Palletising lines and moulding-machine cells often need one robot to serve two or three stations. A short arm on a travelling track costs too much floor and money there. These users need a floor-mounted, long-reach, six-axis industrial arm that picks parts of up to 30 kg, swings them across the cell and sets them down turned. It works indoors at 0 to 40 °C, two shifts a day, in dust and oil mist. Its wrist also gets splashed at the moulds.

The user's cabinet holds six servo drives and the stop circuit. The halls' floor plates are already drilled, and grippers with a standard flange are in stock. The arm is moved between cells by fork-lift truck. If the supply fails, no axis may drop its load. We expect to sell 200 arms a year.

| Subject | Target or limit |
|---|---|
| Payload | 30 kg, its centre up to 100 mm ahead of the tool face and 100 mm off the flange's axis |
| Reach, waist axis to tool face | 3,165 mm |
| Swing about the waist | at least 280° |
| Speed | three main axes at least 75°/s, wrist axes at least 220°/s |
| Repeatability | ±0.1 mm |
| Supply | 400 V three-phase, 5.07 kVA |
| Mass | at most 850 kg |
| Base | within 850 × 850 mm; eight M20 anchors at the corners of a 600 × 500 mm rectangle and of the same rectangle turned by 90° |
| Tool interface | ISO 9409-1-63-4-M6 |
| Protection | body IP40, wrist IP54 |
| Supply failure | every axis holds the full load |
| Works cost without cabinet | at most €24,000 |

**Design reasoning**

**1. Work the load back from the tool**

The load's centre lies √(246² + 100²) = 266 mm from the wrist centre, because the tool face is 146 mm ahead of it. With everything stretched out level, the 294 N payload asks 78 N m at the wrist, 522 N m at the elbow and 866 N m at the shoulder. The arm's own weight comes on top.

| Axis | Holding torque needed | Drive | Rated |
|---|---|---|---|
| J1 | none; it accelerates | 3 kW, 151:1 | 1,960 N m |
| J2 | about 3,100 N m (estimate) | 3 kW, 192.75:1 | 3,100 N m |
| J3 | 522 + 488 N m, plus elbow and forearm | 2.5 kW, 161:1 | 1,225 N m |
| J4, J5 | 78 + 9 N m | 750 W, 83:1; 400 W, 100:1 | 99; 95 N m |
| J6 | 29 N m | 400 W, 80:1 | 66 N m |

The 488 N m puts all 33 kg of roll shaft and wrist (an estimate) at the wrist centre, which is the unkind case. For J1, bringing the payload alone to 89°/s in 0.5 s takes 30 × 3.28² × 3.1 = 1.0 kN m of a 4.9 kN m peak; the rest is there for the arm's own inertia.

**2. Put the elbow's motor at the elbow**

A linkage could drive the forearm from a motor at the shoulder. That would take 11.8 kg off the elbow, or 135 N m off J2, about 4% of its load. It would add two long rods and their bearings, and limit how far the arm folds. I put the motor on the elbow's axis. The lower arm sits on one side of the shoulder, carried by the J2 reducer's own main bearings, with the J2 motor opposite.

**3. Don't let the shoulder motor carry the arm alone**

Unaided, gravity would use all of J2's rating. At 85°/s it would also draw 3.1 kN m × 1.48 rad/s = 4.6 kW, nearly the whole supply. A larger drive would answer the torque but not the supply.

A spring balancer behind the shoulder eases both. Two nested compression springs of 6.6 and 5.2 N/mm pull a crank pin 292 mm from the J2 axis.

- With the arm upright they pull 0.3 kN on almost no lever; J2 can hold the forearm's moment by itself there.
- With the arm level they pull 4.5 kN on a lever of 266 mm, which is 1.2 kN m. J2 keeps 1.9 kN m, or 2.8 kW at full speed.
- At the forward end of travel they reach 5.3 kN.

A gas cylinder would be shorter, but its charge needs checking. The springs are wound to opposite hands so that their turns can't slip between each other.

With the lower arm more than 55° back, an elbow raised beyond 85° can meet the balancer, and one wrong controller setting could then break a rod under spring load. So J2's rear buffer, not the controller, keeps the arm out of there. As yet that holds only at reduced speed; at full speed the rod stays at risk until the stops are worked out for it. The arm meets it at 45°; squeezed flat, its 36 mm at 212 mm radius would give 9.7° more, 54.7° in all. That leaves 43° of backward travel, and the brief doesn't ask for more.

**4. Iron near the floor, aluminium out at the end**

Base, turret and lower arm are ductile iron, which is more than twice as stiff as aluminium. Elbow housing, forearm, wrist fork and wrist body are A356, because each kilogram there loads J2 at a long lever.

The lower arm is a hollow casting, 130 mm deep. It is held to J2 by 33 M12 screws, 24 at 115 mm radius and 9 at 85 mm. At the 9,300 N m peak each carries 9,300 / 3.525 = 2.6 kN by friction.

**5. Keep the forearm still and turn a shaft inside it**

If the whole forearm rolled, one bearing at the elbow would take the payload's tilting moment of about 430 N m. Here the forearm is screwed to the elbow and a 70 × 6 mm steel tube turns inside it. The J4 reducer's crossed-roller bearing carries the rear and a ball bearing the front, over 0.8 m apart. The still forearm can also carry hoses on two threaded pegs.

**6. A wrist that comes off as a unit**

The J5 motor lies across the fork's root and drives its reducer by a toothed belt, which leaves the fork's middle free for the tilting body. The J6 motor sits in that body, coaxial with its reducer. Eight M6 screws, reached through pockets in the forearm's flutes, hold the wrist to the roll shaft.

**7. Cables that bend and hardly twist**

A straight trunk through J1 would twist 160° each way in about 390 mm. Instead, a riser tube turns with the turret and a 120 mm drum at its foot winds a greased spiral, 1,490 mm long, on the base's floor cover.

The wrist's thinner harness does twist, by 180° over 1,178 mm along the roll shaft. At J5 it winds as a 948 mm coil round an 86 mm drum. The loops round J2 and J3 run outside the castings in conduit.

**8. Processes for 200 a year**

- **Large bodies and domed covers:** sand castings, with 1° or more of draft on most walls and usually 3 mm of stock on machined faces. Metal dies would not pay back at this volume.
- **Balancer uprights:** cast with the turret. Separate brackets would need more machined faces, screws and alignment, which works against the cost limit.
- **Shafts, rings and pins:** turned. Running seats are ground where a bearing or bush needs it.
- **Roll shaft:** tube butt-welded to two turned ends, then ground, so that weld distortion doesn't reach the bearing.
- **J1 centre gear:** hobbed from bar already tempered, which saves hardening and tooth grinding.
- **Sheet pieces and gaskets:** laser-cut. The two cable drums are printed in PA12.

**Bought parts**

- six servo motors with 24 V brakes and multi-turn encoders
- three cycloidal and three strain-wave reducers
- bearings, bushes, seals, belts and pulleys
- stop buffers, glands, cable clamps and two heavy-duty sockets

**Assembly**

1. Fit the centre gear to the J1 reducer, and the reducer to the turret.
2. Lower both onto the base, on a stand open below. Drive the twelve M16 screws from underneath.
3. Fit cable sleeve, seal cap and riser, then the J1 motor, the J2 drive and the lower arm.
4. Close the balancer in a press. Hang it on its trunnion pins and pin its eye, with a jack screw holding the rod out.
5. Add the elbow with its J3 and J4 drives, then roll shaft, forearm, front bearing and collar.
6. Screw on the bench-tested wrist.
7. Pull in the harnesses and fit the covers, the floor cover last.
8. Set the encoders' zeros: J1 to J5 with a 6 mm pin through two reamed holes, J6 with a gauge that joins two. J5's holes lie under a wrist cover, which comes off for this.

**Service**

- The J4 belt is reached through the elbow's rear cover, the J5 belt through a wrist cover.
- The encoders' backup cell comes out with a side cover held by two screws.
- New grease enters J1 at the deck and pushes the old out at a drain in the base.

**Check against the brief**

- **Payload:** not shown yet at J5 and J3; the other holding torques are within their ratings on the estimated link masses. The margins are thin at J5, 87 of 95 N m, and at J3. There 215 N m are left for an estimated 62 kg of elbow, forearm and drives, whose centre must lie within 0.35 m of the axis. Weights and centres have to be worked out from the model, then tested.
- **Reach:** met. 340 + 1,170 + √(1,493² + 225²) + 146 = 3,166 mm. With forearm and roll tube each 3 mm shorter it would be 3,163 mm, 2 mm too little.
- **Swing:** met, 320°.
- **Speed:** met by gearing. Main axes do 85 to 89°/s and wrist axes 245 to 337°/s, all below the motors' top speeds.
- **Repeatability:** to be tested.
- **Supply:** 400 V met; the 5.07 kVA missed if J2, J3 and J1 peak together at full reach: 2.8 + 1.6 + 1.6 = 6.0 kW before losses. The controller must keep those peaks apart; to be worked out, then tested on a full cycle.
- **Mass:** not shown. 738 kg is specified, but my link estimates add up to 774 kg, too near the 850 kg for guesses; to be added up from the model and weighed. The base has fork-lift pockets; a folded pose that can't tip on the forks has still to be found.
- **Base:** met, 700 × 732 mm over the sockets, with the given anchor pattern.
- **Tool interface:** met, with four M6 on a 63 mm circle, a 40 mm recess and a 6 mm pin hole.
- **Protection:** the wrist has gaskets, O-rings and sealed bearings, while the body's covers sit metal on metal; both to be tested.
- **Duty:** two shifts a day at 0 to 40 °C aren't proven. The life of reducers, bearings, springs and moving cables, and the heat of the enclosed motors, must be calculated.
- **Supply failure:** met by calculation. Brake torque times ratio is 6.7 kN m at J2, 2.6 kN m at J3, and 267, 150 and 120 N m at J4 to J6, all above the loads in section 1. J1 carries no weight.
- **Works cost:** not costed; castings, machining and bought parts must be priced against the €24,000 before release. Sand patterns, cast-on uprights, the hobbed gear and stock tube serve it.

One weak spot that I can't accept as it stands; it must be cured before release:

- The buffers are meant for an overrun at reduced speed. After a runaway at full speed and reach, buffer and reducer must be inspected. So that the arm can't break through toward people, the stops of J1 to J3 must halt it at full speed, load and reach. That need is missed: buffers, lugs and dogs have still to be worked out for it, and tested, and the model doesn't have them yet. Bigger buffers may cost some travel, of which J1 has 40° to spare; J2's rear one must still stop the arm short of 55° back.

design.py (build123d, millimetres) builds the pieces and their assembly, and ends with product, the parts list, where each made piece names the folder of its shop programs. Its other words: bodies: what moves as one, the first standing still; joins: how the copies of a body hold; joints: a tree, each at 0 in the pose drawn; loops: pins that close a linkage; couples: gears, screws, belts and cables; springs: their two ends; order: each copy with the way it comes from, and how far; show: about six seconds of the product at work; stands: false if it is held, hung or bolted down; mounted: what a wall, door or bench holds; yearly: how many are made in a year; spec: the ratings, loads, sizes and flows of such a product; drives: what moves each axis; tools: tool points with their payload; harnesses: wires and cables with their ends, holds and runs, cut to length; tolerances: datums, sizes and fits that matter, by piece. Part 1 of 5:

FILE: design.py
import math
from functools import cache
from typing import NamedTuple

from build123d import *


# ---- Axes
SHOULDER_X, SHOULDER_Z = 340, 670  # J1 to J2
ARM_LENGTH = 1170  # J2 to J3
FOREARM_OFFSET, FOREARM_LENGTH = 225, 1493  # J3 to the wrist centre
FLANGE_X = 146  # wrist centre to the tool face
RANGES = {1: (-160, 160), 2: (-105, 43), 3: (-75, 115), 4: (-180, 180), 5: (-120, 120), 6: (-360, 360)}  # the controller's limits; J1 to J3 have buffers beyond them; at reduced speed J2's rear one, even squeezed flat, stops the arm short of 55, where the elbow could meet the balancer
POSE_J2, POSE_J3, POSE_J5 = 29, 2.3, 30  # back or up from home: arm upright, forearm level, wrist straight

# ---- Shop sizes
STOCK = 3  # on the machined faces of castings
DRAFT = 1
SLOPE = math.tan(math.radians(DRAFT))
PLAY = 0.04  # a pilot is this much under its bore
TIGHT = 0.06  # a pressed bush is this much over its bore
NIP = 0.02  # a bearing's M7 seat is this much under its outer ring
EASE, FLOAT = 0.02, 0.5  # a seat into which an outer ring slips is this much over it, and this much deeper
SNUG = 0.01  # a bearing's k6 journal is this much over its inner ring
BUSH_PLAY = 0.2  # before the bush is pressed in, which closes it by TIGHT
GASKET_T, GASKET_GAP = 1, 0.8  # flat gaskets, squeezed by a fifth
LEAD_IN, BORE_LEAD_IN = 0.5, 0.8  # chamfers of turned corners, and of milled pilots and seats
EDGE_BREAK, SPOT_FACE = 0.4, 1.5  # chamfer of the cut edges that a hand meets; depth of a screw's seat in a cast skin
DOWEL_PLAY, DOWEL_SLIP = 0.2, 0.03  # a single dowel only clocks a joint that has a pilot; a pair locates one that has none
DOWEL_ZONE, GEAR_CENTRES = 0.02, 0.1  # zones of position: pairs of dowels; the pilot of a motor whose pinion has no adjustment
TURRET_IN_LINE, FORK_IN_LINE, IN_LINE = 0.08, 0.06, 0.03  # those of the second seat on an axis in turret, fork and smaller pieces, which the pilots' play takes up
ZERO_PIN = 6  # at its mastering angle each axis takes this pin through two reamed holes that line up
CORD, GROOVE_W, GROOVE_H = 2.5, 3, 2  # face O-rings, squeezed by a fifth
FINE_CORD, FINE_GROOVE = 1.5, (2, 1.2)  # those of J6; width and depth
PITCH = {3: 0.5, 4: 0.7, 5: 0.8, 6: 1, 8: 1.25, 10: 1.5, 12: 1.75, 16: 2, 24: 3, 40: 1.5}
CLEARANCE = {3: 3.4, 4: 4.5, 5: 5.5, 6: 6.6, 8: 9, 10: 11, 12: 13.5, 16: 17.5}
PLUG_TAPER, PLUG_PROUD = 1 / 16, 2  # a DIN 906 plug jams in its parallel thread with this much standing out
PUSH_PLUG_L, PUSH_PLUG_GRIP = 7, 0.9  # soft plugs: length, and how much they are over their holes
CAP_HEAD = {3: (5.5, 2.5), 4: (7, 3), 5: (8.5, 4), 6: (10, 5), 8: (13, 6), 10: (16, 8), 12: (18, 10), 16: (24, 14)}  # ISO 4762: head, key
TRUNK_D, CONDUIT_D = 20, 25  # the harness through J1, and the conduit of its loops round J2 and J3
GLAND_FLANGE_D, GLAND_FLANGE_T, GLAND_PCD, GLAND_WINDOW_D, GLAND_H, GLAND_MOUTH = 84, 10, 70, 52, 32, 30


class Clamp(NamedTuple):
    bore: float
    length: float
    half: float
    span: float
    width: float = 30


class Buffer(NamedTuple):
    d: float
    h: float
    stud: float = 10


class Plug(NamedTuple):
    d: float
    pitch: float
    length: float


class Coil(NamedTuple):
    wire: float
    d: float
    coils: float
    free: float
    step: float = 0  # of the spring seat, on which it stands

    @property
    def bore(self):
        return self.d - 2 * self.wire


class Socket(NamedTuple):
    centre: tuple  # on the connector plate
    pitch: tuple  # of its four screws
    window: tuple


TRUNK_CLAMP, LOOP_CLAMP = Clamp(TRUNK_D, 50, 18, 33), Clamp(CONDUIT_D, 50, 18, 33)  # DIN 3015-1, group 3
J1_BUFFER, J2_BUFFER, J3_BUFFER = Buffer(60, 36), Buffer(50, 36), Buffer(32, 22, 14)
FILLER, DRAINER = Plug(10, 1, 8), Plug(16, 1.5, 10)  # DIN 906

# ---- Base
BASE_SIDE, BASE_CORNER, FOOT_SIDE, FOOT_H, PLATE_UNDER, PLATE_TOP = 700, 75, 145, 18, 31, 45
ANCHOR_OUT, ANCHOR_IN, ANCHOR_D = 300, 250, 22  # eight M20 anchors
DRUM_FOOT_R, DRUM_TOP_R, DRUM_TOP, DRUM_ROOM_R = 204, 196, 170, 182
BASE_PAD_D, BASE_PAD_TOP, CEILING_D, CEILING_Z = 290, 176, 232, 140
POCKET_W, POCKET_TOP, POCKET_WALL = 208, 157, 14  # fork-lift pockets
BOX_W, BOX_TOP, BOX_ROOM_W, BOX_ROOM_Z = 184, 178, 140, (52, 164)  # connector box
BOX_FACE, BOX_MID = -BASE_SIDE / 2, sum(BOX_ROOM_Z) / 2
STOP_TURN, STOP_Z, STOP_TOP, STOP_TAIL, STOP_FOOT_TOP = 160.5, 245, 278, -184, 206  # the J1 buffers stand on a lug cast with the base
WINDOW_CENTRE, WINDOW, WINDOW_FACE, BATTERY_COVER, BATTERY_COVER_SPAN = (-262, 104), (128, 56), 94, (156, 72), 142  # in the box's far wall
BASE_CLAMP_X, DRAIN_TURN, DRAIN_Z, DRAIN_WELL_R, SUMP_D, SUMP_H = -216, 145, 155, 48, 110, 3
EARTH_POINT, EARTH_STUD_L, EARTH_THREAD_L = (-250, 124), 16, 10
FLOOR_COVER_D, FLOOR_COVER_PCD, FLOOR_COVER_T, SHEET = 410, 390, 3, 2  # the floor cover carries the trunk's spiral
PANEL_T, POWER_SOCKET, SIGNAL_SOCKET = 4, Socket((0, -35), (130, 32), (112, 35)), Socket((0, 35), (83, 32), (65, 35))  # heavy-duty sizes 24B and 10B
BOARD_SIZE, BOARD_HOLES, BOARD_T, STANDOFF_H = (44, 104), (34, 94), 1.6, 10

# ---- J1: heights
J1_SEAT, J1_CASE_Z, J1_CASE_D, J1_CARRIER_D, J1_PILOT_D = 172, (180, 250), 332, 250, 270
J1_MODULE, WHEEL_TEETH, PINION_TEETH, BACKLASH, J1_UNIT_RATIO = 2.5, 104, 24, 0.09, 34.86
J1_MOTOR_Y = J1_MODULE * (WHEEL_TEETH + PINION_TEETH) / 2
WHEEL_Z, WHEEL_W, WHEEL_WEB, WHEEL_BORE, PINION_Z, PINION_W, PINION_L = 296, 22, 12, 86, 294, 28, 94
PINION_SEAT, PINION_KEYWAY = 13, (10, 20.8, 42)  # screw seat; DIN 6885 width, top and start
PINION_RELIEF = (44, 10)  # the slotting tool and the bore's grinding wheel run out into this groove
SLEEVE_D, SLEEVE_BORE, SLEEVE_MOUTH, SLEEVE_FLANGE_T, SLEEVE_TOP = 65, 56, 4, 6, 354
SLEEVE_NOSE = (2, 4.5)  # DIN 3760 lead-in for the seal, which goes on lip first: depth and length
RISER_D, RISER_WALL, RISER_Z = 40, 2, 130  # this tube turns with the turret, and carries the trunk untwisted through J1
RISER_FLANGE, RISER_LOCK_Z, RISER_LOCK_TURNS, CAP_NECK = (72, 5), 380, (180, 270), (56, 16)  # two set screws in the seal cap's neck hold it
SPOOL_D, SPOOL_WALL, SPOOL_TOP_T, SPOOL_FOOT_Z = 120, 3, 5, 22  # the drum at its foot winds the trunk up in the base
SPOOL_TIE, SPOOL_TIE_Z, SPOOL_GATE = 180, 62, (12, 98)  # angle and height of the tie; angles from there to the window by which the trunk goes inside
SLEEVE_SEAL_D, J1_SEAL_D, MOTOR_SEAL_D = 71.5, 280.5, 122.5  # O-ring grooves
CAP_RING, CAP_GROOVE = (88, 2), (88.8, 2.65, 3)  # the seal cap's O-ring: bore and cord; its groove: floor, width and start

# ---- Turret
DECK_R, DECK_UNDER, DECK_TOP, DECK_NOSE, GEAR_ROOM_TOP, DECK_BOSS_D, DECK_BOSS_TOP, DECK_BORE = 188, 282, 345, (252, 90), 324, 125, 350, 92
DECK_CREST = 319  # the deck is widest here, where its upper and lower cores meet
PEDESTAL_D, PEDESTAL_TOP, PEDESTAL_T, PINION_ROOM_D, PINION_ROOM_Z = 124, 405, 20, 76, 291
GATE_FACE = J1_MOTOR_Y + 88  # the edge of the motor's flange from which the gate is milled off
TRUNNION_X, TRUNNION_Z, BALANCER_Y, UPRIGHT_GAP, UPRIGHT_T, TURRET_FLOOR = -312, 665, -118, 236, 24, (307, 340)
TRUNNION_D, TRUNNION_SEAT_D, TRUNNION_CAP_D, TRUNNION_CAP_T, TRUNNION_PAD_D, TRUNNION_FACE = 30, 40, 96, 6, 100, 146
HOUSING_R, HOUSING_Y, HOUSING_FLOOR, J2_BORE_END = 182, (-62, 80), 54, -20
TURRET_CLAMP_Z, STRUT_CLAMP, STRUT_CLAMP_LEAN = 535, (25, 680), 20
TURRET_CLAMP_TURN = 12  # so turned, its screws' axes pass between the uprights, and drill, tap and gauge come to them in line
BRACKET_Y, BRACKET_Z = (-22, 32), (TURRET_CLAMP_Z - 8, TURRET_CLAMP_Z + TRUNK_CLAMP.width / 2)  # the pad under that clamp
J2_STOP_R, J2_STOP_Y, DOG_W, OVERRUN = 212, -34, 50, 2  # the buffers stand OVERRUN degrees beyond the ranges
TONGUE_X, TONGUE = 242, (56, 54)  # it meets the J1 buffers
J1_ZERO, J2_ZERO, POINTER_Y = (197, -7), (205, 12), (2, 18)  # radius of the mastering pin, and the axis's angle when it goes in
DECK_SCREWS = [(-35, -134), (-10, -141), (15, -144), (55, -131), (90, -111), (124, -85)]  # for a dress-pack bracket

# ---- J2 and J3: the cycloidal reducers, with stations across the robot
class Cycloid(NamedTuple):
    flange_d: float
    flange_y: tuple
    pilot_d: float
    back_y: float
    nose_d: float
    nose_y: float
    output_d: float
    output_y: float
    seal_d: float
    ratio: float


J2_UNIT = Cycloid(346, (-80, HOUSING_Y[0]), 284, -10, 276, -125, 254, -135, 294.5, 192.75)
J3_UNIT = Cycloid(221, (-119, -108), 180, -64, 166, -148, 146, -158, 187.5, 161)

# ---- Lower arm: z runs from J2 to J3
ARM_HUB_R, ARM_TIP_R, ARM_FLANK_R, ARM_WALL, ARM_EDGE = 156, 100, 13000, 11, 12
BOW_R, BOW_Y, BOW_Z, ARM_DEPTH = 2750, -324, 650, 130  # the outer face is an arc
ARM_HUB_Y, ARM_TIP_Y, PILOT_DEPTH, SKIRT_GAP = -99, -131, 6, 8
J2_RECESS_R, J2_FLOOR, J3_RECESS_R, J3_FLOOR, SPOKE_W, WASHER_T = 137, -165, 79, -198, 15, 3
J3_SCREW_R, J3_SCREW_TURNS = 56, (-33, -11, 11, 33)
CRANK, CRANK_Y, CRANK_PIN_D, CRANK_CAP_T = 292, (-165, -138), 30, 6
ARM_PADS_Z, ARM_PAD_SPAN = (182, 1022), 76
ARM_GLAND_PADS, HATCH_Z, HATCH, HATCH_COVER = ((310, 35, 40), (930, 7, 0)), 615, (80, 180), (120, 220)  # a pad has station, height and lean
ARM_EARTH_POINT, ARM_EARTH_Y = (26, HATCH_Z), -294  # a boss under the hatch
J3_STOP_R, J3_STOP_Y, J3_DOG_W, J3_DOG_T, J3_LUG_W = 148, -90, 36, 38, 36
J2_DOG_TIP, J2_DOG_PAD, J3_DOG_PAD = J2_STOP_Y + 26, (250, 35), (985, 26)  # the wall under a dog is thicker: up to which station, and how thick
BULKHEAD_R = 175, 115  # the hollow ends on these circles about J2 and J3, so the walls round the hubs are even
J3_ZERO_Y, J3_ZERO = -84, 9  # place of the mastering pin, and J3's angle when it goes in

# ---- Balancer: x runs from the trunnions to the crank pin
BARREL_D, BARREL_WALL, BARREL_BORE, BARREL_X, BARREL_PCD = 210, 12, 186.5, (-494, 222), 198  # the tube's bore is honed
FRONT_PLATE_D, FRONT_PLATE_T, REAR_PLATE_T, PLATE_SPIGOT, GUIDE_CAP_T = 218, 22, 10, 4, 13
BOSS_D, BOSS_SEAT, BOSS_L = 60, 97, 15.5
TRUNNION_BUSH, ROD_BUSH, BUSH_FLANGE_T, WIPER = (TRUNNION_D, 40, 20, 50), (40, 50, 50, 65), 5, (50, 5, 8)  # bore, outside, length and flange; the wiper's seat and height
TRUNNION_SHOULDER = BOSS_SEAT + BOSS_L + BUSH_FLANGE_T + 0.5  # the pins' shoulders, not the cast uprights, hold the barrel sideways
LIFT_PAD_X, LIFT_PAD = -112, (120, 20, 117)  # width, thickness, top
ROD_D, ROD_L, ROD_THREAD, ROD_TAIL, ROD_NOSE = ROD_BUSH[0], 716, 24, 52, 30
ROD_PLAY, ROD_CHROME = 0.1, 0.015  # the plated rod is this much under the bush's size, and runs with 0.06 to 0.12 once the press fit has closed the bush
SEAT_T, SEAT_HUB, SEAT_GRIP = 16, 36, 26  # the nut lies sunk in the spring seat's hub, which leaves the springs more length
EYE_D, EYE_W, EYE_SHANK = 72, 36, 78
# Two nested springs of 6.6 and 5.2 N/mm pull 0.3 to 5.3 kN and take 1.2 kN m off the level arm; their shear is 445 MPa there, and 520 at the end of the range
OUTER_SPRING, INNER_SPRING = Coil(14, 180, 13, 733), Coil(12, 148, 16, 722, 5)  # right-hand and left-hand; with ground ends they stay over 60 short of solid
SPRING_POCKET, SPRING_CHANNEL = 10, 8  # the seat's steps centre them at one end, a channel in the front plate's pocket at the other
EYE_LOCK_X = 18 - EYE_SHANK  # a set screw locks the eye on the rod

# ---- Elbow: x along the forearm, origin on J3
ELBOW_R, ELBOW_SEAT_R, ELBOW_SIDE, ELBOW_END, ELBOW_WALL, KEEL_SIDE = 125, 115, 105, 152, 10, 30
HEAD_R, HEAD_FRONT, HEAD_BORE, HEAD_OPENING = 118, 284, 184, 156
HEAD_OPENING_R = 28, 45  # lower and upper corners of the rear opening; the upper ones leave its frame thick enough to feed the crown
HUMP_X, HUMP_TOP, HUMP_FLOOR, CAP_DEPTH, CAP_WALL, EAR_T = (4, 92), 200, 108, 228, 5, 8
CAP_BEAD = (10, 2, 28)  # along the cap, at the foot of its hump: width, height and angle
LIP_INSET, LIP_T, LIP_H = 10, 5, 36  # a drip lip that reaches into the motor cap
CAP_EARS, LUG_W = [(-110, -75), (-102, 85), (12, 200), (118, 62)], 16  # the cap's screws go into ribs that run to the mould's parting
EAR_SEAT_D, EAR_SEAT_OUT = 50, 19.5  # a side cutter faces the back of each ear: its size, and how far outside the screw it stands
J3_MOTOR_Y, J3_TUBE_R, DRY_ROOM_Y = 90, 32, (-36, 73)
SIDE_GLAND_X, LOW_GLAND_TILT = 122, 30
HEAD_BOSSES, HEAD_BOSS_TOP = [(x, y) for x in (95, 165) for y in (-45, 45)], FOREARM_OFFSET + 122
VALVE_PAD_X, VALVE_PAD_TOP = 222, HEAD_BOSS_TOP + 7
REAR_COVER, REAR_COVER_DEPTH, REAR_FLANGE, REAR_FLANGE_T = 168, 80, (202, 80), 6
REAR_SEATS = (REAR_COVER + 4, REAR_COVER + 4, 32), (2 * HEAD_R, REAR_FLANGE[1] + 4, 10)

# ---- J4 and forearm: stations along the forearm
J4_PLATE_T, BELL_D, BELL_PCD, BELL_SEAT, FOREARM_END, FOREARM_END_D = 16, 228, 206, 319, 1163, 116
BELL_X, J4_CASE_X = HEAD_FRONT + J4_PLATE_T, HEAD_FRONT - 4
J4_OUTPUT_X, J4_FLANGE_T, J4_PILOT_D, J4_HOLLOW, J4_INPUT_D, J4_UNIT_RATIO = 304, 14, 115, 34, 45, 50
J4_OUTPUT_D = 112  # its screws stand clear of the roll shaft, so that a straight driver reaches them
J4_MOTOR_X, J4_CENTRES, J4_PULLEY_X, MOTOR_PLATE_T = 200, 58.6, 213, 5  # 280 mm belt
SADDLE_D, SADDLE_L, SADDLE_Z, SADDLE_GRIP = 24, 30, -18, 11  # tied on this round saddle, the harness lies on the axis as it enters J4
CABLE_WINDOW = (30, 32, 8, (0, 3))  # in the motor plate, wider all round than the cable guard's bore
PILLAR_R, PILLAR_TURNS, PILLAR_FLATS = 80, (30, 52, 128, 150), (12, 12, 20)  # spanner flats: across, long, middle
PILLAR_L, PILLAR_STUD = J4_CASE_X - J4_MOTOR_X - MOTOR_PLATE_T, 15
ROLL_TUBE_D, ROLL_TUBE_WALL, ROLL_FLANGE_T, ROLL_TUBE_END, ROLL_BEARING_X = 70, 6, 12, 1103, 1143
WELD_NECK, WELD_BEVEL, WELD_BORE, ROLL_PLUG = 20, 5, 52, 8  # the tube is butt-welded through its wall to necks of its own size, on spigots that back the root
COLLAR_X, COLLAR_RECESS, COLLAR_WEB = (1164, 1193), 5, 16
COLLAR_NECK = 10.7  # runs in the lip seal and keeps the roll bearing on its journal
FLUTE_END, ACCESS_D, ACCESS_X, ACCESS_PLUG_X = 1133, 10.5, 1061, 1131  # the wrist's screws go in along pockets in the forearm's flutes, which end at bright plugs
FOREARM_BORE, J4_ZERO_X = 80, 1131  # the mastering hole is on the far side
PEGS_X, PEG_TOP = (585, 885), 74

# ---- Wrist: origin at its centre
FORK_R, FORK_ROOT_R, FORK_ROOT_X, FORK_SIDE, FORK_GAP, FORK_RIM, CROTCH_X = 82, 62, -183, 106, 56, 11, -135
NECK_D, NECK_BORE, CROTCH_COVER = 114, 78, (90, 80, 6)
NECK_X = COLLAR_X[1] - FOREARM_LENGTH
BELT_FLOOR, CABLE_FLOOR, COVER_H, COVER_WALL, COVER_SEAT, COVER_NOTCH = -78, 72, 16, 4, 8, 18
J5_OUTPUT_Y, J5_OUTPUT_D, J5_PILOT_D, J5_FLANGE_T, J5_CENTRES, J5_PULLEY_Y, J5_UNIT_RATIO = -50, 80, 113, 8, 180, -95, 100
J5_FLANGE_D, J5_FACE, J5_HUB_END, J5_RECESS, J5_COVER_T, J5_SEAL_D = 138, J5_FLANGE_T - BELT_FLOOR, 72, (92, 3), 4, 102.5  # stations run out from the wrist centre
J5_ZERO_X, J6_ZERO_R = -68, 57.5  # mastering holes for the straight wrist
BODY_R, BODY_SIDE, BODY_NOSE, BODY_HALF, BODY_INNER, BODY_BORE = 80, 54, 80, 60, 40, 66
NOSE_OPENING, NOSE_GASKET_W = (80, 72, 8), 5
GAUGE_D = 12  # reamed with the trunnion's pilot, this hole carries the J5 axis over to the reducer's side
TIE_MOUNTS, TIE_MOUNT = [(-128, 46), (-52, 55)], (24, 12, 3, 8)  # in the cable cheek; length, width, foot and bridge
REEL_D, REEL_WALL, REEL_H, REEL_FOOT, REEL_BORE = 86, 3, 40, (100, 5), 56  # the drum of J6's leads keeps their bend to 7.5 encoder cable diameters
REEL_SHELF = (134, 2, 30)  # it keeps the coil under the gap: diameter, thickness and top
REEL_Y, REEL_TIE, REEL_GATE = CABLE_FLOOR + 3, -20, (-105, -30)  # angles of the tie, and of the gap by which the leads go inside
J6_PLATE_T, J6_CASE_D, J6_CASE_END, J6_OUTPUT_D, J6_OUTPUT_X, J6_UNIT_RATIO = 15, 107, 122, 66, 126, 80
J6_PILOT_D, J6_PILOT_DEPTH = 76, 3.5  # the reducer is open toward the motor, and slides over its wave generator
J6_SEAL_D, J6_CASE_SEAL_D, J6_WEB = 55.5, 83.5, 3  # O-rings of motor and reducer; the web by which a screw holds the wave generator on the motor's shaft
TOOL_D, TOOL_PCD, TOOL_RECESS = 80, 63, (40, 6)  # ISO 9409-1-63-4-M6
BELT_PITCH, BELT_T = 5, 1.7
PULLEYS = {"J4 motor": (24, 19, 15), "J4 input": (40, J4_INPUT_D, 15), "J5 motor": (24, 14, 9), "J5 input": (24, 14, 9)}  # teeth, bore, belt width
BELT_SLOT = 5  # travel of the motor plates

# ---- Bought units, by their catalogues
WHEEL_BEARING, CRANK_BEARING, ROLL_BEARING, WRIST_BEARING = (80, 100, 10), (25, 52, 23), (65, 85, 10), (90, 115, 13)  # bore, outside, width
INPUT_BEARING, PILOT_BEARING = (20, 32, 7), (10, 22, 6)  # on both sides of the J5 wave generator
SLEEVE_SEAL, ROLL_SEAL = (SLEEVE_D, 80, 8), (70, 85, 8)


class Servo(NamedTuple):
    name: str
    square: float
    pilot_d: float
    pcd: float
    screw: int
    flange_t: float
    shaft_d: float
    shaft_l: float
    key: tuple  # DIN 6885 width, height, length
    stator_l: float
    brake_l: float
    encoder_l: float


SERVO_180 = Servo("Servo 180", 180, 114.3, 200, 12, 18, 35, 79, (10, 8, 50), 185, 80, 50)
SERVO_130 = Servo("Servo 130", 130, 110, 145, 8, 14, 22, 55, (6, 6, 32), 180, 55, 40)
SERVO_80 = Servo("Servo 80", 80, 70, 90, 5, 8, 19, 35, (6, 6, 18), 90, 35, 25)
SERVO_60 = Servo("Servo 60", 60, 50, 70, 4, 7, 14, 30, (5, 5, 12), 80, 32, 23)
SERVO_J6 = SERVO_60._replace(name="J6 servo")  # with its sockets at the side, a shaft seal and a tapped shaft
MOTOR_PILOT_H = 3
SHAFT_THREADS = {SERVO_180: 32, SERVO_130: 32, SERVO_J6: 12}  # depth of the thread in the shaft's end

# ---- Frames of the links
X, Y, Z = Vector(1, 0, 0), Vector(0, 1, 0), Vector(0, 0, 1)
FLOOR = Location()
SHOULDER = Pos(SHOULDER_X, 0, SHOULDER_Z)
ARM = SHOULDER * Rot(0, -POSE_J2, 0)
ARM_TIP = ARM * Pos(0, 0, ARM_LENGTH)
ELBOW = ARM_TIP * Rot(0, -POSE_J3, 0)
FOREARM = ELBOW * Pos(0, 0, FOREARM_OFFSET)
WRIST = FOREARM * Pos(FOREARM_LENGTH, 0, 0)
HAND = WRIST * Rot(0, -POSE_J5, 0)
TRUNNION = Vector(TRUNNION_X, BALANCER_Y, TRUNNION_Z)
PULL = (ARM * Pos(-CRANK, BALANCER_Y, 0)).position - TRUNNION
BALANCER = Pos(TRUNNION) * Rot(0, -math.degrees(math.atan2(PULL.Z, PULL.X)), 0)
EYE_X = PULL.length
SEAT_X = EYE_X - EYE_SHANK - ROD_L - SEAT_HUB  # where the outer spring bears
SPRING_FITTED = BARREL_X[1] - PLATE_SPIGOT + SPRING_POCKET + SPRING_CHANNEL - SEAT_X


# ---- Places
def spot(frame, *at):
    return (frame * Pos(*at)).position


def heading(frame, way):
    return spot(frame, way) - frame.position


def facing(way, at=(0, 0, 0), turn=0):
    """A place whose z points along way."""
    return Plane(at, x_dir=Y if abs(way.X) > 0.99 else X - way * way.X, z_dir=way).location * Rot(0, 0, turn)


def polar(radius, angle, centre=(0, 0)):
    return centre[0] + radius * math.cos(math.radians(angle)), centre[1] + radius * math.sin(math.radians(angle))


def circle_of(count, pcd, start=0, centre=(0, 0)):
    return [polar(pcd / 2, start + 360 * k / count, centre) for k in range(count)]


def corners(width, height, centre=(0, 0)):
    return [(centre[0] + i * width / 2, centre[1] + j * height / 2) for i, j in ((-1, -1), (1, -1), (1, 1), (-1, 1))]


def on(axis, station, points):
    """Points of a plane square to an axis, in space."""
    return [Vector(station, u, v) if axis.X else Vector(u, station, v) if axis.Y else Vector(u, v, station) for u, v in points]


def bow(z, depth=0):
    """The y of the lower arm's outer face, or of a face so much deeper."""
    return BOW_Y + depth + BOW_R - math.sqrt(BOW_R**2 - (z - BOW_Z) ** 2)


def stop_seat(radius, y, angle, sense, dog_w, buffer):
    """Where a buffer stands that a dog meets at this angle, turning in this sense; it leans with its lug's draft."""
    return Rot(0, -angle, 0) * facing(Vector(0, -SLOPE, -sense), (radius, y, sense * (dog_w / 2 + buffer.h)))


STOP_FLANKS = [(Rot(0, 0, sense * STOP_TURN) * Pos(TONGUE_X, sense * (TONGUE[1] / 2 + J1_BUFFER.h), BOX_TOP - 1), sense) for sense in (-1, 1)]
J1_STOPS = [flank * Rot(-sense * DRAFT, 0, 0) * facing(Y * -sense, (0, 0, STOP_Z - flank.position.Z)) for flank, sense in STOP_FLANKS]
J2_STOPS = [SHOULDER * stop_seat(J2_STOP_R, J2_STOP_Y, 90 + end + sense * OVERRUN, sense, DOG_W, J2_BUFFER) for end, sense in zip(RANGES[2], (-1, 1))]
J3_STOPS = [stop_seat(J3_STOP_R, J3_STOP_Y, -90 - end + sense * OVERRUN, sense, J3_DOG_W, J3_BUFFER) for end, sense in zip(RANGES[3], (1, -1))]
ARM_PADS = [(round(bow(z)) - 12, z) for z in ARM_PADS_Z]
ARM_GLANDS = [Pos(0, round(bow(z, ARM_DEPTH)) + height, z) * Rot(0, 0, lean) * facing(Y) for z, height, lean in ARM_GLAND_PADS]
HATCH_Y = BOW_Y + ARM_DEPTH + 6
UPRIGHTS_Y = [sorted(BALANCER_Y + side * (UPRIGHT_GAP / 2 + 2 + t) for t in (0, UPRIGHT_T)) for side in (-1, 1)]
STRUT_PAD_Y = UPRIGHTS_Y[1][0]  # the turret's mould parts here
LOW_GLAND = Rot(0, LOW_GLAND_TILT, 0) * facing(-Z, (0, 0, -ELBOW_R - 3))
GLANDS = [*(ARM * pad for pad in ARM_GLANDS), ELBOW * LOW_GLAND, FOREARM * facing(-Y, (SIDE_GLAND_X, J3_UNIT.flange_y[1], 0))]
CLAMPS = [
    facing(Y, (BASE_CLAMP_X, TRUNK_CLAMP.half - BOX_ROOM_W / 2, WINDOW_CENTRE[1]), 90),
    Rot(0, 0, TURRET_CLAMP_TURN) * facing(-X, (0, 0, TURRET_CLAMP_Z)),
    facing(-Y, (STRUT_CLAMP[0], STRUT_PAD_Y - LOOP_CLAMP.half, STRUT_CLAMP[1]), -STRUT_CLAMP_LEAN),
]
EARTH_STUDS = [facing(-Y, on(Y, -BOX_ROOM_W / 2, [EARTH_POINT])[0]), ARM * facing(-Y, on(Y, ARM_EARTH_Y, [ARM_EARTH_POINT])[0])]
RISER_LOCKS = [Rot(0, 0, turn) * facing(X, (CAP_NECK[0] / 2, 0, RISER_LOCK_Z)) for turn in RISER_LOCK_TURNS]
TIE_POST = SHOULDER * facing(Y, (-112, HOUSING_Y[1], 0))
MOUNTS = [WRIST * facing(Y, (x, CABLE_FLOOR, z)) for x, z in TIE_MOUNTS]
DRAIN = Rot(0, 0, DRAIN_TURN) * facing(X, (DRUM_TOP_R + 2, 0, DRAIN_Z))  # under the J1 reducer, so that new grease pushes the old out through it
PANEL = facing(X, (BOX_FACE - PANEL_T, 0, BOX_MID))
BATTERY_LID = facing(-Y, on(Y, WINDOW_FACE + PANEL_T, [WINDOW_CENTRE])[0], 90)
TRUNNIONS = [BALANCER * facing(Y * side) for side in (-1, 1)]
MOTORS = {  # size, and the place of the flange: the shaft points along z, the sockets stand toward y
    1: (SERVO_180, facing(-Z, (0, J1_MOTOR_Y, PEDESTAL_TOP), 180)),
    2: (SERVO_180, SHOULDER * facing(-Y, (0, HOUSING_Y[1], 0))),
    3: (SERVO_130, ELBOW * facing(-Y, (0, J3_MOTOR_Y, 0))),
    4: (SERVO_80, FOREARM * facing(X, (J4_MOTOR_X, 0, J4_CENTRES))),
    5: (SERVO_60, WRIST * facing(-Y, (-J5_CENTRES, BELT_FLOOR, 0))),
    6: (SERVO_J6, HAND * facing(X, (BODY_NOSE, 0, 0))),
}
PINION_TURN = 180 / PINION_TEETH  # a gap faces the wheel's tooth
PLACE = {
    "base": FLOOR,
    "turret": FLOOR,
    "j1_unit": FLOOR,
    "floor_cover": Pos(0, 0, FOOT_H - FLOOR_COVER_T),
    "connector_plate": PANEL,
    "battery_cover": BATTERY_LID,
    "battery_board": BATTERY_LID * Pos(0, 0, STANDOFF_H),
    "cable_sleeve": Pos(0, 0, CEILING_Z - SLEEVE_FLANGE_T),
    "adapter_ring": Pos(0, 0, J1_CASE_Z[1]),
    "centre_gear": Pos(0, 0, WHEEL_Z),
    "j1_pinion": Pos(0, J1_MOTOR_Y, PINION_Z) * Rot(0, 0, 180 + PINION_TURN),
    "seal_cap": Pos(0, 0, DECK_BOSS_TOP - 10),
    "riser_flange": Pos(0, 0, RISER_Z - RISER_FLANGE[1]),
    "trunk_drum": Rot(0, 0, SPOOL_TIE),
    "j2_case": SHOULDER * facing(Y),
    "j2_output": ARM * facing(Y),
    "lower_arm": ARM,
    "hatch_cover": ARM * facing(Y, (0, HATCH_Y, HATCH_Z)),
    "crank_pin": ARM * facing(Y, (-CRANK, CRANK_Y[0] - CRANK_CAP_T, 0)),
    "barrel": BALANCER,
    "lifting_pad": BALANCER * facing(X, (LIFT_PAD_X, 0, 0)),
    "trunnion_pin": TRUNNIONS[0] * facing(-Z, (0, 0, TRUNNION_FACE + TRUNNION_CAP_T)),
    "front_plate": BALANCER * facing(X, (BARREL_X[1] - PLATE_SPIGOT, 0, 0)),
    "rear_plate": BALANCER * facing(-X, (BARREL_X[0] + PLATE_SPIGOT, 0, 0)),
    "guide_cap": BALANCER * facing(X, (BARREL_X[1] + FRONT_PLATE_T, 0, 0)),
    "rod_eye": BALANCER * facing(Y, (EYE_X, -EYE_W / 2, 0)),
    "j3_case": ELBOW * facing(Y),
    "j3_output": ARM_TIP * facing(Y),
    "elbow_housing": ELBOW,
    "motor_cap": ELBOW * Pos(0, ELBOW_END, 0),
    "rear_cover": FOREARM * facing(-X),
    "j4_plate": FOREARM * facing(X, (J4_CASE_X, 0, 0)),
    "j4_unit": FOREARM * facing(X, (HEAD_FRONT, 0, 0)),
    "j4_motor_plate": FOREARM * facing(X, (J4_MOTOR_X, 0, 0)),
    "tie_saddle": FOREARM * facing(-X, (J4_MOTOR_X, 0, SADDLE_Z)),
    "roll_flange": FOREARM * facing(X, (J4_OUTPUT_X - 3, 0, 0)),
    "cable_guard": FOREARM * facing(X, (J4_PULLEY_X - 4, 0, 0)),
    "roll_stub": FOREARM * facing(X, (ROLL_TUBE_END - ROLL_PLUG, 0, 0)),
    "forearm": FOREARM,
    "collar": FOREARM * facing(X, (COLLAR_X[0] - COLLAR_NECK, 0, 0)),
    "wrist_fork": WRIST,
    "crotch_cover": WRIST * facing(X, (CROTCH_X + GASKET_GAP, 0, 0)),
    "wrist_cover": WRIST * facing(-Y, (0, -FORK_SIDE - GASKET_GAP, 0)),
    "j5_case": WRIST * facing(-Y),
    "j5_output": HAND * facing(-Y),
    "j5_input_cover": WRIST * facing(-Y, (0, J5_RECESS[1] - J5_FACE, 0)),
    "j5_motor_plate": MOTORS[5][1],
    "wrist_body": HAND,
    "wrist_trunnion": HAND * facing(Y, (0, BODY_SIDE - 4, 0)),
    "cable_drum": HAND * Pos(0, REEL_Y, 0),
    "j6_plate": MOTORS[6][1],
    "j6_unit": HAND * facing(X),
    "tool_flange": HAND * facing(X, (J6_OUTPUT_X - 3, 0, 0)),
}


# ---- Screws and their holes
class Drilling(NamedTuple):
    kind: str  # drill, ream, tap, or seat for a flat-bottomed counterbore
    at: Vector
    way: Vector
    d: float
    depth: float
    blind: bool = False
    fine: float = 0  # the pitch of a fine thread
    sunk: float = 0  # the chamfer of its mouth

    @property
    def pitch(self):
        return self.fine or PITCH[self.d]

    def core(self):
        """Size and depth of the drill that goes first."""
        if self.kind == "tap":
            return round(self.d - self.pitch + 0.01, 1), self.depth + 2 * self.pitch * self.blind
        return (round(self.d - 0.2, 1), self.depth + 0.5 * self.blind) if self.kind == "ream" else (self.d, self.depth)


class Screws(NamedTuple):
    """Cap screws of one joint. The heads bear at the points and look along out; grip is what they clamp."""

    body: str
    frame: Location
    out: Vector
    station: float
    points: list
    size: int
    length: int
    grip: float
    locked: bool = True  # with medium thread lock; those that carry current or clamp the board go in dry

    def places(self):
        return [self.frame * facing(self.out, at) for at in on(self.out, self.station, self.points)]

    def holes(self, piece, kind, start, d, depth, blind=False):
        seats = [PLACE[piece].inverse() * place for place in self.places()]
        return [Drilling(kind, spot(seat, 0, 0, -start), heading(seat, -Z), d, depth, blind) for seat in seats]

    def clear(self, piece, start=0, depth=None):
        return self.holes(piece, "drill", start, CLEARANCE[self.size], depth or self.grip - start)

    def seats(self, piece, d, depth, sunk=0):
        return [seat._replace(sunk=sunk) for seat in self.holes(piece, "seat", -depth, d, depth)] + self.clear(piece)

    def tapped(self, piece, through=None):
        depth = math.ceil(self.length - self.grip + 1.5 * PITCH[self.size] + 0.2)
        return self.holes(piece, "tap", self.grip, self.size, through or depth, not through)


class Dowel(NamedTuple):
    """The pin that clocks a joint: half of it is pressed into one piece, and half slips into the piece that lies toward out."""

    body: str
    piece: str
    frame: Location
    out: Vector
    station: float
    point: tuple
    d: int = 6
    length: int = 12
    play: float = DOWEL_PLAY

    def place(self):
        return self.frame * facing(self.out, on(self.out, self.station, [self.point])[0])

    def tight(self, piece):
        seat = PLACE[piece].inverse() * self.place()
        return Drilling("ream", seat.position, heading(seat, -Z), self.d, self.length / 2, True)

    def easy(self, piece, through=None):
        seat = PLACE[piece].inverse() * self.place()
        return Drilling("ream", seat.position, heading(seat, Z), self.d + self.play, through or self.length / 2 + 1, not through)


def motor_screws(axis, body, length):
    servo, place = MOTORS[axis]
    return Screws(body, place, -Z, -servo.flange_t, circle_of(4, servo.pcd, 45), servo.screw, length, servo.flange_t)


def clamp_screws(body, place, clamp):
    return Screws(body, place, Z, clamp.half, circle_of(2, clamp.span), 6, 45, 2 * clamp.half)


def earth_screw(body, stud):
    """It bears on a ring terminal 1 thick."""
    return Screws(body, stud, -Z, -EARTH_STUD_L - 1, [(0, 0)], 5, 12, 1, locked=False)


J1_CASE_POINTS = [p for p in circle_of(16, 304, 11.25) if math.dist(p, (0, J1_MOTOR_Y)) > PINION_ROOM_D / 2 + 12]
J2_OUTPUT_POINTS = [polar(r, group + step * k) for group in (30, 150, 270) for r, step, row in ((115, 11.5, [n - 3.5 for n in range(8)]), (85, 22, (-1, 0, 1))) for k in row]
J3_GROUPS = (90, 210, 330)
COVER_POINTS = [polar(FORK_R - FORK_RIM / 2, a) for a in (-90, 0, 90)] + [polar(FORK_ROOT_R - FORK_RIM / 2, a, (FORK_ROOT_X, 0)) for a in (97, 180, 263)]
J2_INPUT_END, J3_INPUT_END = -84, -85
SCREWS = {
    "J1 carrier": Screws("base", FLOOR, -Z, CEILING_Z, circle_of(12, 190, DRAIN_TURN + 15), 16, 60, J1_SEAT - CEILING_Z),
    "sleeve": Screws("base", FLOOR, -Z, CEILING_Z - SLEEVE_FLANGE_T, circle_of(4, 87, DRAIN_TURN + 45), 6, 16, SLEEVE_FLANGE_T),
    "floor cover": Screws("base", FLOOR, -Z, FOOT_H - FLOOR_COVER_T, circle_of(6, FLOOR_COVER_PCD, 30), 5, 12, FLOOR_COVER_T),
    "panel": Screws("base", PANEL, -Z, 0, corners(162, 100), 5, 12, PANEL_T),
    "sockets": Screws("base", PANEL, -Z, -5, [p for socket in (POWER_SOCKET, SIGNAL_SOCKET) for p in corners(*socket.pitch, socket.centre)], 4, 12, 5),
    "board": Screws("base", PLACE["battery_board"], Z, BOARD_T, corners(*BOARD_HOLES), 3, 6, BOARD_T, locked=False),
    "battery cover": Screws("base", BATTERY_LID, -Z, 0, circle_of(2, BATTERY_COVER_SPAN, 90), 5, 12, PANEL_T),
    "earth": earth_screw("base", EARTH_STUDS[0]),
    "arm earth": earth_screw("lower arm", EARTH_STUDS[1]),
    "base clamp": clamp_screws("base", CLAMPS[0], TRUNK_CLAMP),
    "J1 case": Screws("turret", FLOOR, -Z, DECK_UNDER - 88, J1_CASE_POINTS, 12, 110, 88),
    "centre gear": Screws("J1 gear", FLOOR, Z, WHEEL_Z + WHEEL_WEB, circle_of(6, 108), 8, 20, WHEEL_WEB),
    "J1 pinion": Screws("J1 rotor", PLACE["j1_pinion"], -Z, PINION_SEAT, [(0, 0)], 12, 35, PEDESTAL_TOP - SERVO_180.shaft_l - PINION_Z - PINION_SEAT),
    "J1 motor": motor_screws(1, "turret", 35),
    "seal cap": Screws("turret", FLOOR, Z, DECK_BOSS_TOP + 4, circle_of(4, 108, 45), 5, 12, 4),
    "trunk drum": Screws("turret", FLOOR, -Z, RISER_Z - RISER_FLANGE[1] - SPOOL_TOP_T, circle_of(4, 58, 45), 4, 12, SPOOL_TOP_T),
    "deck": Screws("turret", FLOOR, Z, DECK_TOP, DECK_SCREWS, 8, 12, 0),
    "turret clamp": clamp_screws("turret", CLAMPS[1], TRUNK_CLAMP),
    "strut clamp": clamp_screws("turret", CLAMPS[2], LOOP_CLAMP),
    "J2 case": Screws("turret", SHOULDER, -Y, J2_UNIT.flange_y[0], circle_of(30, 322), 12, 35, 18),
    "J2 input": Screws("J2 rotor", SHOULDER, -Y, J2_INPUT_END, [(0, 0)], 12, 110, HOUSING_Y[1] - SERVO_180.shaft_l - J2_INPUT_END),
    "J2 motor": motor_screws(2, "turret", 35),
    "J2 output": Screws("lower arm", ARM, -Y, J2_FLOOR, J2_OUTPUT_POINTS, 12, 50, J2_UNIT.output_y - J2_FLOOR),
    "hatch": Screws("lower arm", PLACE["hatch_cover"], Z, SHEET, corners(102, 140), 5, 12, SHEET),
    **{f"arm pad {k + 1}": Screws("lower arm", ARM, -Y, y, circle_of(2, ARM_PAD_SPAN, 0, (0, z)), 6, 10, 0) for k, (y, z) in enumerate(ARM_PADS)},
    "crank cap": Screws("lower arm", PLACE["crank_pin"], -Z, 0, circle_of(4, 43, 45), 5, 16, CRANK_CAP_T),
    "crank end": Screws("lower arm", ARM, Y, BALANCER_Y + CRANK_BEARING[2] / 2 + 3, [(-CRANK, 0)], 8, 20, 3.3),
    "near trunnion": Screws("turret", TRUNNIONS[0], Z, TRUNNION_FACE + TRUNNION_CAP_T, circle_of(4, 82, 20), 6, 16, TRUNNION_CAP_T),
    "far trunnion": Screws("turret", TRUNNIONS[1], Z, TRUNNION_FACE + TRUNNION_CAP_T, circle_of(4, 82, 20), 6, 16, TRUNNION_CAP_T),
    "front plate": Screws("barrel", BALANCER, X, BARREL_X[1] + FRONT_PLATE_T, circle_of(10, BARREL_PCD, 18), 6, 35, FRONT_PLATE_T),
    "rear plate": Screws("barrel", BALANCER, -X, BARREL_X[0] - REAR_PLATE_T, circle_of(4, BARREL_PCD, 45), 6, 20, REAR_PLATE_T),
    "guide cap": Screws("barrel", PLACE["guide_cap"], Z, GUIDE_CAP_T, circle_of(6, 76), 5, 20, GUIDE_CAP_T),
    "J3 output": Screws("lower arm", ARM_TIP, -Y, J3_FLOOR - WASHER_T, [polar(J3_SCREW_R, g + a) for g in J3_GROUPS for a in J3_SCREW_TURNS], 12, 65, J3_UNIT.output_y - J3_FLOOR + WASHER_T),
    "J3 case": Screws("elbow", ELBOW, -Y, J3_UNIT.flange_y[0], circle_of(20, 205), 8, 30, 11),
    "J3 input": Screws("J3 rotor", ELBOW, -Y, J3_INPUT_END, [(0, 0)], 8, 140, J3_MOTOR_Y - SERVO_130.shaft_l - J3_INPUT_END),
    "J3 motor": motor_screws(3, "elbow", 30),
    "motor cap": Screws("elbow", ELBOW, Y, ELBOW_END + EAR_T - SPOT_FACE, CAP_EARS, 5, 16, EAR_T - SPOT_FACE),
    "rear cover": Screws("elbow", PLACE["rear_cover"], Z, REAR_FLANGE_T - SPOT_FACE, corners(186, 60), 5, 16, REAR_FLANGE_T - SPOT_FACE),
    **{f"gland {k + 1}": Screws(body, GLANDS[k], Z, GLAND_FLANGE_T, circle_of(4, GLAND_PCD, 45), 5, 20, GLAND_FLANGE_T) for k, body in enumerate(("lower arm", "lower arm", "elbow", "elbow"))},
    "J4 case": Screws("elbow", FOREARM, -X, J4_CASE_X - J4_FLANGE_T, circle_of(12, 132), 5, 25, J4_FLANGE_T),
    "J4 motor plate": Screws("elbow", FOREARM, -X, J4_MOTOR_X, [polar(PILLAR_R, a) for a in PILLAR_TURNS], 6, 16, MOTOR_PLATE_T),
    "J4 motor": motor_screws(4, "elbow", 16),
    "tie saddle": Screws("elbow", PLACE["tie_saddle"], Z, SADDLE_GRIP, [(0, 0)], 4, 16, SADDLE_GRIP),
    "J4 output": Screws("fork", FOREARM, X, J4_OUTPUT_X + ROLL_FLANGE_T, circle_of(12, 100), 6, 20, ROLL_FLANGE_T),
    "J4 plate": Screws("elbow", FOREARM, X, BELL_X - 7, circle_of(2, BELL_PCD), 6, 20, J4_PLATE_T - 7),
    "bell": Screws("elbow", FOREARM, X, BELL_SEAT, circle_of(10, BELL_PCD, 18), 8, 50, BELL_SEAT - HEAD_FRONT),
    "collar to shaft": Screws("fork", FOREARM, X, COLLAR_X[0] + COLLAR_RECESS + COLLAR_WEB, circle_of(8, 50, 22.5), 8, 30, COLLAR_WEB),
    "collar to fork": Screws("fork", FOREARM, -X, COLLAR_X[1] - 22, circle_of(8, 100, 22.5), 6, 35, 22),
    "crotch cover": Screws("fork", PLACE["crotch_cover"], Z, SHEET, corners(76, 60), 4, 12, SHEET + GASKET_GAP),
    "J5 case": Screws("fork", WRIST, -Y, -J5_FACE - J5_COVER_T, circle_of(12, 126), 5, 25, J5_FLANGE_T + J5_COVER_T),
    "J5 motor plate": Screws("fork", MOTORS[5][1], Z, MOTOR_PLATE_T, corners(22, 82, (2, 0)), 4, 16, MOTOR_PLATE_T),
    "J5 motor": motor_screws(5, "fork", 12),
    "belt cover": Screws("fork", WRIST, -Y, -FORK_SIDE - GASKET_GAP - COVER_SEAT, COVER_POINTS, 4, 16, COVER_SEAT + GASKET_GAP),
    "cable cover": Screws("fork", WRIST, Y, FORK_SIDE + GASKET_GAP + COVER_SEAT, COVER_POINTS, 4, 16, COVER_SEAT + GASKET_GAP),
    "J5 output": Screws("wrist body", HAND, Y, -BODY_INNER, circle_of(8, 50, 22.5), 8, 20, -BODY_INNER - J5_OUTPUT_Y),
    "wrist trunnion": Screws("wrist body", HAND, Y, CABLE_FLOOR + 3, circle_of(6, 78), 5, 30, CABLE_FLOOR + 3 - BODY_SIDE),
    "cable drum": Screws("wrist body", PLACE["cable_drum"], Y, REEL_FOOT[1], circle_of(3, 68, 90), 4, 12, REEL_FOOT[1]),
    "tie mounts": Screws("fork", WRIST, Y, CABLE_FLOOR + TIE_MOUNT[2], [(x + TIE_MOUNT[0] / 4, z) for x, z in TIE_MOUNTS], 4, 12, TIE_MOUNT[2]),
    "J6 plate": Screws("wrist body", MOTORS[6][1], Z, J6_PLATE_T - 6, corners(88, 100), 6, 20, J6_PLATE_T - 6),
    "J6 motor": motor_screws(6, "wrist body", 12),
    "J6 input": Screws("J6 rotor", MOTORS[6][1], Z, SERVO_J6.shaft_l + J6_WEB, [(0, 0)], 4, 12, J6_WEB),
    "J6 case": Screws("wrist body", HAND, X, BODY_NOSE + J6_PLATE_T + 23, circle_of(8, 96, 22.5), 5, 30, 23),
    "tool flange": Screws("flange", HAND, X, J6_OUTPUT_X + 12, circle_of(8, 54, 22.5), 5, 20, 12),
}
J6_DOWELS = {"J6 plate top": (0, 49), "J6 plate foot": (-6, -49)}  # the plate goes on one way only

# No dowel is pressed through a reducer's bearing: it sits tight in the link, or in an output that an anvil backs
DOWELS = {  # the one in the deck locates a dress-pack bracket
    "J1 carrier": Dowel("base", "Base", FLOOR, Z, J1_SEAT, polar(95, DRAIN_TURN + 180), 10, 24),
    "J2 output": Dowel("lower arm", "Lower arm", ARM, Y, J2_UNIT.output_y, (0, 100), 10, 24),
    "J3 output": Dowel("lower arm", "Lower arm", ARM_TIP, Y, J3_UNIT.output_y, (0, -J3_SCREW_R), 10, 24),
    "deck": Dowel("turret", "Turret", FLOOR, Z, DECK_TOP, polar(152, 225), 8, 50),
    "J4 plate": Dowel("elbow", "Elbow housing", FOREARM, X, HEAD_FRONT, polar(BELL_PCD / 2, 72)),
    "bell": Dowel("elbow", "J4 plate", FOREARM, X, BELL_X, polar(BELL_PCD / 2, 108)),
    "J4 output": Dowel("fork", "Roll flange", FOREARM, -X, J4_OUTPUT_X, polar(50, 15)),
    "collar to shaft": Dowel("fork", "Roll stub", FOREARM, X, COLLAR_X[0] + COLLAR_RECESS, (25, 0)),
    "collar to fork": Dowel("fork", "Wrist fork", FOREARM, -X, COLLAR_X[1], (50, 0)),
    "J5 output": Dowel("wrist body", "J5 flexspline", HAND, Y, J5_OUTPUT_Y, (29, 0)),
    **{joint: Dowel("wrist body", "Wrist body", HAND, X, BODY_NOSE, at, play=DOWEL_SLIP) for joint, at in J6_DOWELS.items()},
    "tool flange": Dowel("flange", "Tool flange", HAND, -X, J6_OUTPUT_X, (0, -25)),
}
GREASE_PLUGS = {  # piece, place, wall
    "J1 fill": ("turret", facing(Z, (-95, -78, DECK_TOP)), DECK_TOP - GEAR_ROOM_TOP),
    "J1 vent": ("turret", facing(Z, (-105, 58, DECK_TOP)), DECK_TOP - GEAR_ROOM_TOP),
    "J2 fill": ("turret", SHOULDER * facing(Y, (0, HOUSING_Y[1], 112)), HOUSING_Y[1] - HOUSING_FLOOR),
    "J2 drain": ("turret", SHOULDER * facing(Y, (0, HOUSING_Y[1], -112)), HOUSING_Y[1] - HOUSING_FLOOR),
    "J3 fill": ("elbow_housing", ELBOW * Rot(0, 22, 0) * facing(X, (ELBOW_R - 0.5, -53, 0)), 40),
    "J3 drain": ("elbow_housing", ELBOW * Rot(0, 172, 0) * facing(X, (ELBOW_R - 0.5, -53, 0)), 40),
    "J2 vent": ("turret", SHOULDER * facing(X, (HOUSING_R + 0.5, -8, 0)), 24),
}
J4_ZERO_Y = FOREARM_END_D / 2 + 2
ZERO_PLUGS = [FOREARM * facing(Y, (J4_ZERO_X, J4_ZERO_Y, 0)), WRIST * facing(Y, (J5_ZERO_X, CABLE_FLOOR, 0))]  # pulled out for the mastering pin
ACCESS_POINTS = SCREWS["collar to fork"].points


def plug_holes(piece):
    """Tapped only as deep as a plug is long; the tap drill goes on through the wall."""
    holes = []
    for owner, place, wall in GREASE_PLUGS.values():
        seat = PLACE[piece].inverse() * place
        tap = Drilling("tap", seat.position, heading(seat, -Z), FILLER.d, FILLER.length, True, FILLER.pitch)
        holes += [Drilling("drill", tap.at, tap.way, tap.core()[0], wall), tap] * (owner == piece)
    return holes


def stud_holes(seats, length):
    return [Drilling("tap", seat.position, heading(seat, -Z), 8, length + 3, True) for seat in seats]


def zero_hole(at, way, through=None):
    return Drilling("ream", Vector(at), way, ZERO_PIN, through or 8, not through)


def tapped_for(piece, *joints, through=None):
    return [hole for joint in joints for hole in SCREWS[joint].tapped(piece, through)]


def clear_for(piece, *joints):
    return [hole for joint in joints for hole in SCREWS[joint].clear(piece)]


def countersunk(*holes):
    return [hole._replace(sunk=EDGE_BREAK) for hole in holes]


def both_ends_sunk(*holes):
    """Through holes, each with a short cut from its far end that chamfers that mouth too."""
    return countersunk(*holes, *(Drilling("drill", hole.at + hole.way * hole.depth, -hole.way, hole.d, 1) for hole in holes))


J1_MOTOR_THREADS = tapped_for("turret", "J1 motor", through=PEDESTAL_T)
HOLES = {
    "base": [
        *tapped_for("base", "sleeve", "floor cover", "panel", "battery cover", "base clamp"),
        Drilling("tap", EARTH_STUDS[0].position, -Y, 5, EARTH_THREAD_L + 3, True),
        *stud_holes(J1_STOPS, J1_BUFFER.stud),
        Drilling("drill", Vector(*polar(DRAIN_WELL_R, DRAIN_TURN), J1_SEAT - SUMP_H), -Z, 10, J1_SEAT - SUMP_H - DRAIN_Z, True),
        Drilling("drill", DRAIN.position, heading(DRAIN, -Z), 14, DRUM_TOP_R + 2 - DRAIN_WELL_R, True),
        Drilling("tap", DRAIN.position, heading(DRAIN, -Z), DRAINER.d, DRAINER.length + 1, True, DRAINER.pitch),
        DOWELS["J1 carrier"].tight("base"),
        *countersunk(zero_hole((-J1_ZERO[0], 0, STOP_TOP), -Z)),
        *clear_for("base", "J1 carrier"),
        *both_ends_sunk(*(Drilling("drill", at, Z, ANCHOR_D, PLATE_TOP) for at in on(Z, 0, corners(2 * ANCHOR_OUT, 2 * ANCHOR_IN) + corners(2 * ANCHOR_IN, 2 * ANCHOR_OUT)))),
        *both_ends_sunk(*(Drilling("tap", at, Z, 16, PLATE_TOP) for at in on(Z, 0, corners(2 * ANCHOR_OUT, 2 * ANCHOR_OUT)))),  # jack screws
        *both_ends_sunk(*(Drilling("ream", at, -Z, 8, PLATE_TOP - PLATE_UNDER) for at in on(Z, PLATE_TOP, corners(2 * ANCHOR_OUT, 340) + corners(340, 2 * ANCHOR_OUT)))),  # dowels for the fixture and the floor
    ],
    "turret": [
        *tapped_for("turret", "J1 case", "seal cap", "deck", "turret clamp", "strut clamp", "J2 case", "J2 motor", "near trunnion", "far trunnion"),
        *(hole for hole in J1_MOTOR_THREADS if hole.at.Y < J1_MOTOR_Y),
        *both_ends_sunk(*(hole for hole in J1_MOTOR_THREADS if hole.at.Y > J1_MOTOR_Y)),  # these come out beside the deck
        *plug_holes("turret"),
        *stud_holes(J2_STOPS, J2_BUFFER.stud),
        *stud_holes([TIE_POST], PILLAR_STUD),
        DOWELS["deck"].tight("turret"),
        *both_ends_sunk(zero_hole((*polar(-J1_ZERO[0], -J1_ZERO[1]), TURRET_FLOOR[1]), -Z, TURRET_FLOOR[1] - TURRET_FLOOR[0])),
        *both_ends_sunk(zero_hole(spot(SHOULDER * Rot(0, -J2_ZERO[1], 0), 0, POINTER_Y[1], J2_ZERO[0]), -Y, POINTER_Y[1] - POINTER_Y[0])),
    ],
    "lower_arm": [
        *SCREWS["J2 output"].seats("lower_arm", 20, SPOT_FACE),
        *SCREWS["J3 output"].clear("lower_arm", WASHER_T),
        *tapped_for("lower_arm", "crank cap", "gland 1", "arm pad 1", "arm pad 2"),
        *tapped_for("lower_arm", "hatch", "gland 2", through=2 * ARM_WALL),  # into the hollow; the screws end inside the wall
        Drilling("tap", on(Y, ARM_EARTH_Y, [ARM_EARTH_POINT])[0], -Y, 5, EARTH_THREAD_L + 3, True),
        *(DOWELS[joint].tight("lower_arm") for joint in ("J2 output", "J3 output")),
        zero_hole((0, J2_DOG_TIP, J2_ZERO[0]), -Y),
        zero_hole((0, J3_ZERO_Y, ARM_LENGTH - J3_STOP_R - J3_DOG_T / 2), Z, J3_DOG_T),
    ],
    "elbow_housing": [
        *tapped_for("elbow_housing", "J3 case", "rear cover", "gland 3", "gland 4", "J4 plate", "bell", "motor cap"),
        *tapped_for("elbow_housing", "J3 motor", through=J3_MOTOR_Y - DRY_ROOM_Y[1]),
        *countersunk(*(Drilling("tap", at, -Z, 8, 14, True) for at in on(Z, HEAD_BOSS_TOP, HEAD_BOSSES))),
        *plug_holes("elbow_housing"),
        *stud_holes(J3_STOPS, J3_BUFFER.stud),
        DOWELS["J4 plate"].tight("elbow_housing"),
        zero_hole(spot(Rot(0, J3_ZERO, 0), 0, J3_ZERO_Y, -ELBOW_SEAT_R - 1), heading(Rot(0, J3_ZERO, 0), Z)),
    ],
    "forearm": [
        *SCREWS["bell"].holes("forearm", "seat", -22, 16, 22),
        *SCREWS["bell"].clear("forearm", depth=BELL_SEAT - BELL_X),
        *countersunk(*(Drilling("tap", Vector(x, 0, PEG_TOP), -Z, 6, 12, True) for x in PEGS_X)),
        *(Drilling("drill", at, -X, ACCESS_D, FOREARM_END - ACCESS_X, True) for at in on(X, FOREARM_END, ACCESS_POINTS)),
        zero_hole((J4_ZERO_X, J4_ZERO_Y, 0), -Y, J4_ZERO_Y - FOREARM_BORE / 2 + 1),
        DOWELS["bell"].easy("forearm"),
    ],
    "wrist_fork": [
        *tapped_for("wrist_fork", "collar to fork", "J5 case", "J5 motor plate", "belt cover", "cable cover", "tie mounts"),
        *tapped_for("wrist_fork", "crotch cover", through=12),
        zero_hole((J5_ZERO_X, CABLE_FLOOR, 0), -Y, CABLE_FLOOR - FORK_GAP),
        DOWELS["collar to fork"].tight("wrist_fork"),
    ],
    "wrist_body": [
        Drilling("ream", Y * -BODY_INNER, -Y, GAUGE_D, BODY_SIDE - BODY_INNER),
        *clear_for("wrist_body", "J5 output"),
        *tapped_for("wrist_body", "wrist trunnion", through=16),
        *tapped_for("wrist_body", "J6 plate"),
        *(DOWELS[joint].tight("wrist_body") for joint in J6_DOWELS),
        DOWELS["J5 output"].easy("wrist_body", through=SCREWS["J5 output"].grip),
        zero_hole((J5_ZERO_X, BODY_SIDE - 1, 0), -Y),
    ],
    "wrist_cover": clear_for("wrist_cover", "belt cover"),
    "motor_cap": clear_for("motor_cap", "motor cap"),
    "rear_cover": SCREWS["rear cover"].seats("rear_cover", 10, SPOT_FACE),
    "floor_cover": clear_for("floor_cover", "floor cover"),
    "connector_plate": [*clear_for("connector_plate", "panel"), *tapped_for("connector_plate", "sockets", through=PANEL_T)],
    "battery_cover": clear_for("battery_cover", "battery cover"),
    "cable_sleeve": clear_for("cable_sleeve", "sleeve"),
    "adapter_ring": SCREWS["J1 case"].clear("adapter_ring", SCREWS["J1 case"].grip - DECK_UNDER + J1_CASE_Z[1]),
    "centre_gear": clear_for("centre_gear", "centre gear"),
    "seal_cap": [*SCREWS["seal cap"].seats("seal_cap", 10, 6), *(Drilling("tap", lock.position - PLACE["seal_cap"].position, heading(lock, -Z), 6, 9) for lock in RISER_LOCKS)],
    "riser_flange": tapped_for("riser_flange", "trunk drum", through=RISER_FLANGE[1]),
    "trunk_drum": clear_for("trunk_drum", "trunk drum"),
    "hatch_cover": clear_for("hatch_cover", "hatch"),
    "crank_pin": [*clear_for("crank_pin", "crank cap"), *tapped_for("crank_pin", "crank end")],
    "trunnion_pin": clear_for("trunnion_pin", "near trunnion"),
    "barrel": tapped_for("barrel", "front plate", "rear plate"),
    "lifting_pad": [Drilling("tap", Vector(x, LIFT_PAD[2], LIFT_PAD[1] / 2), -Y, 10, 13, True) for x in (-48, 48)],  # for eye bolts
    "front_plate": [*clear_for("front_plate", "front plate"), *tapped_for("front_plate", "guide cap")],
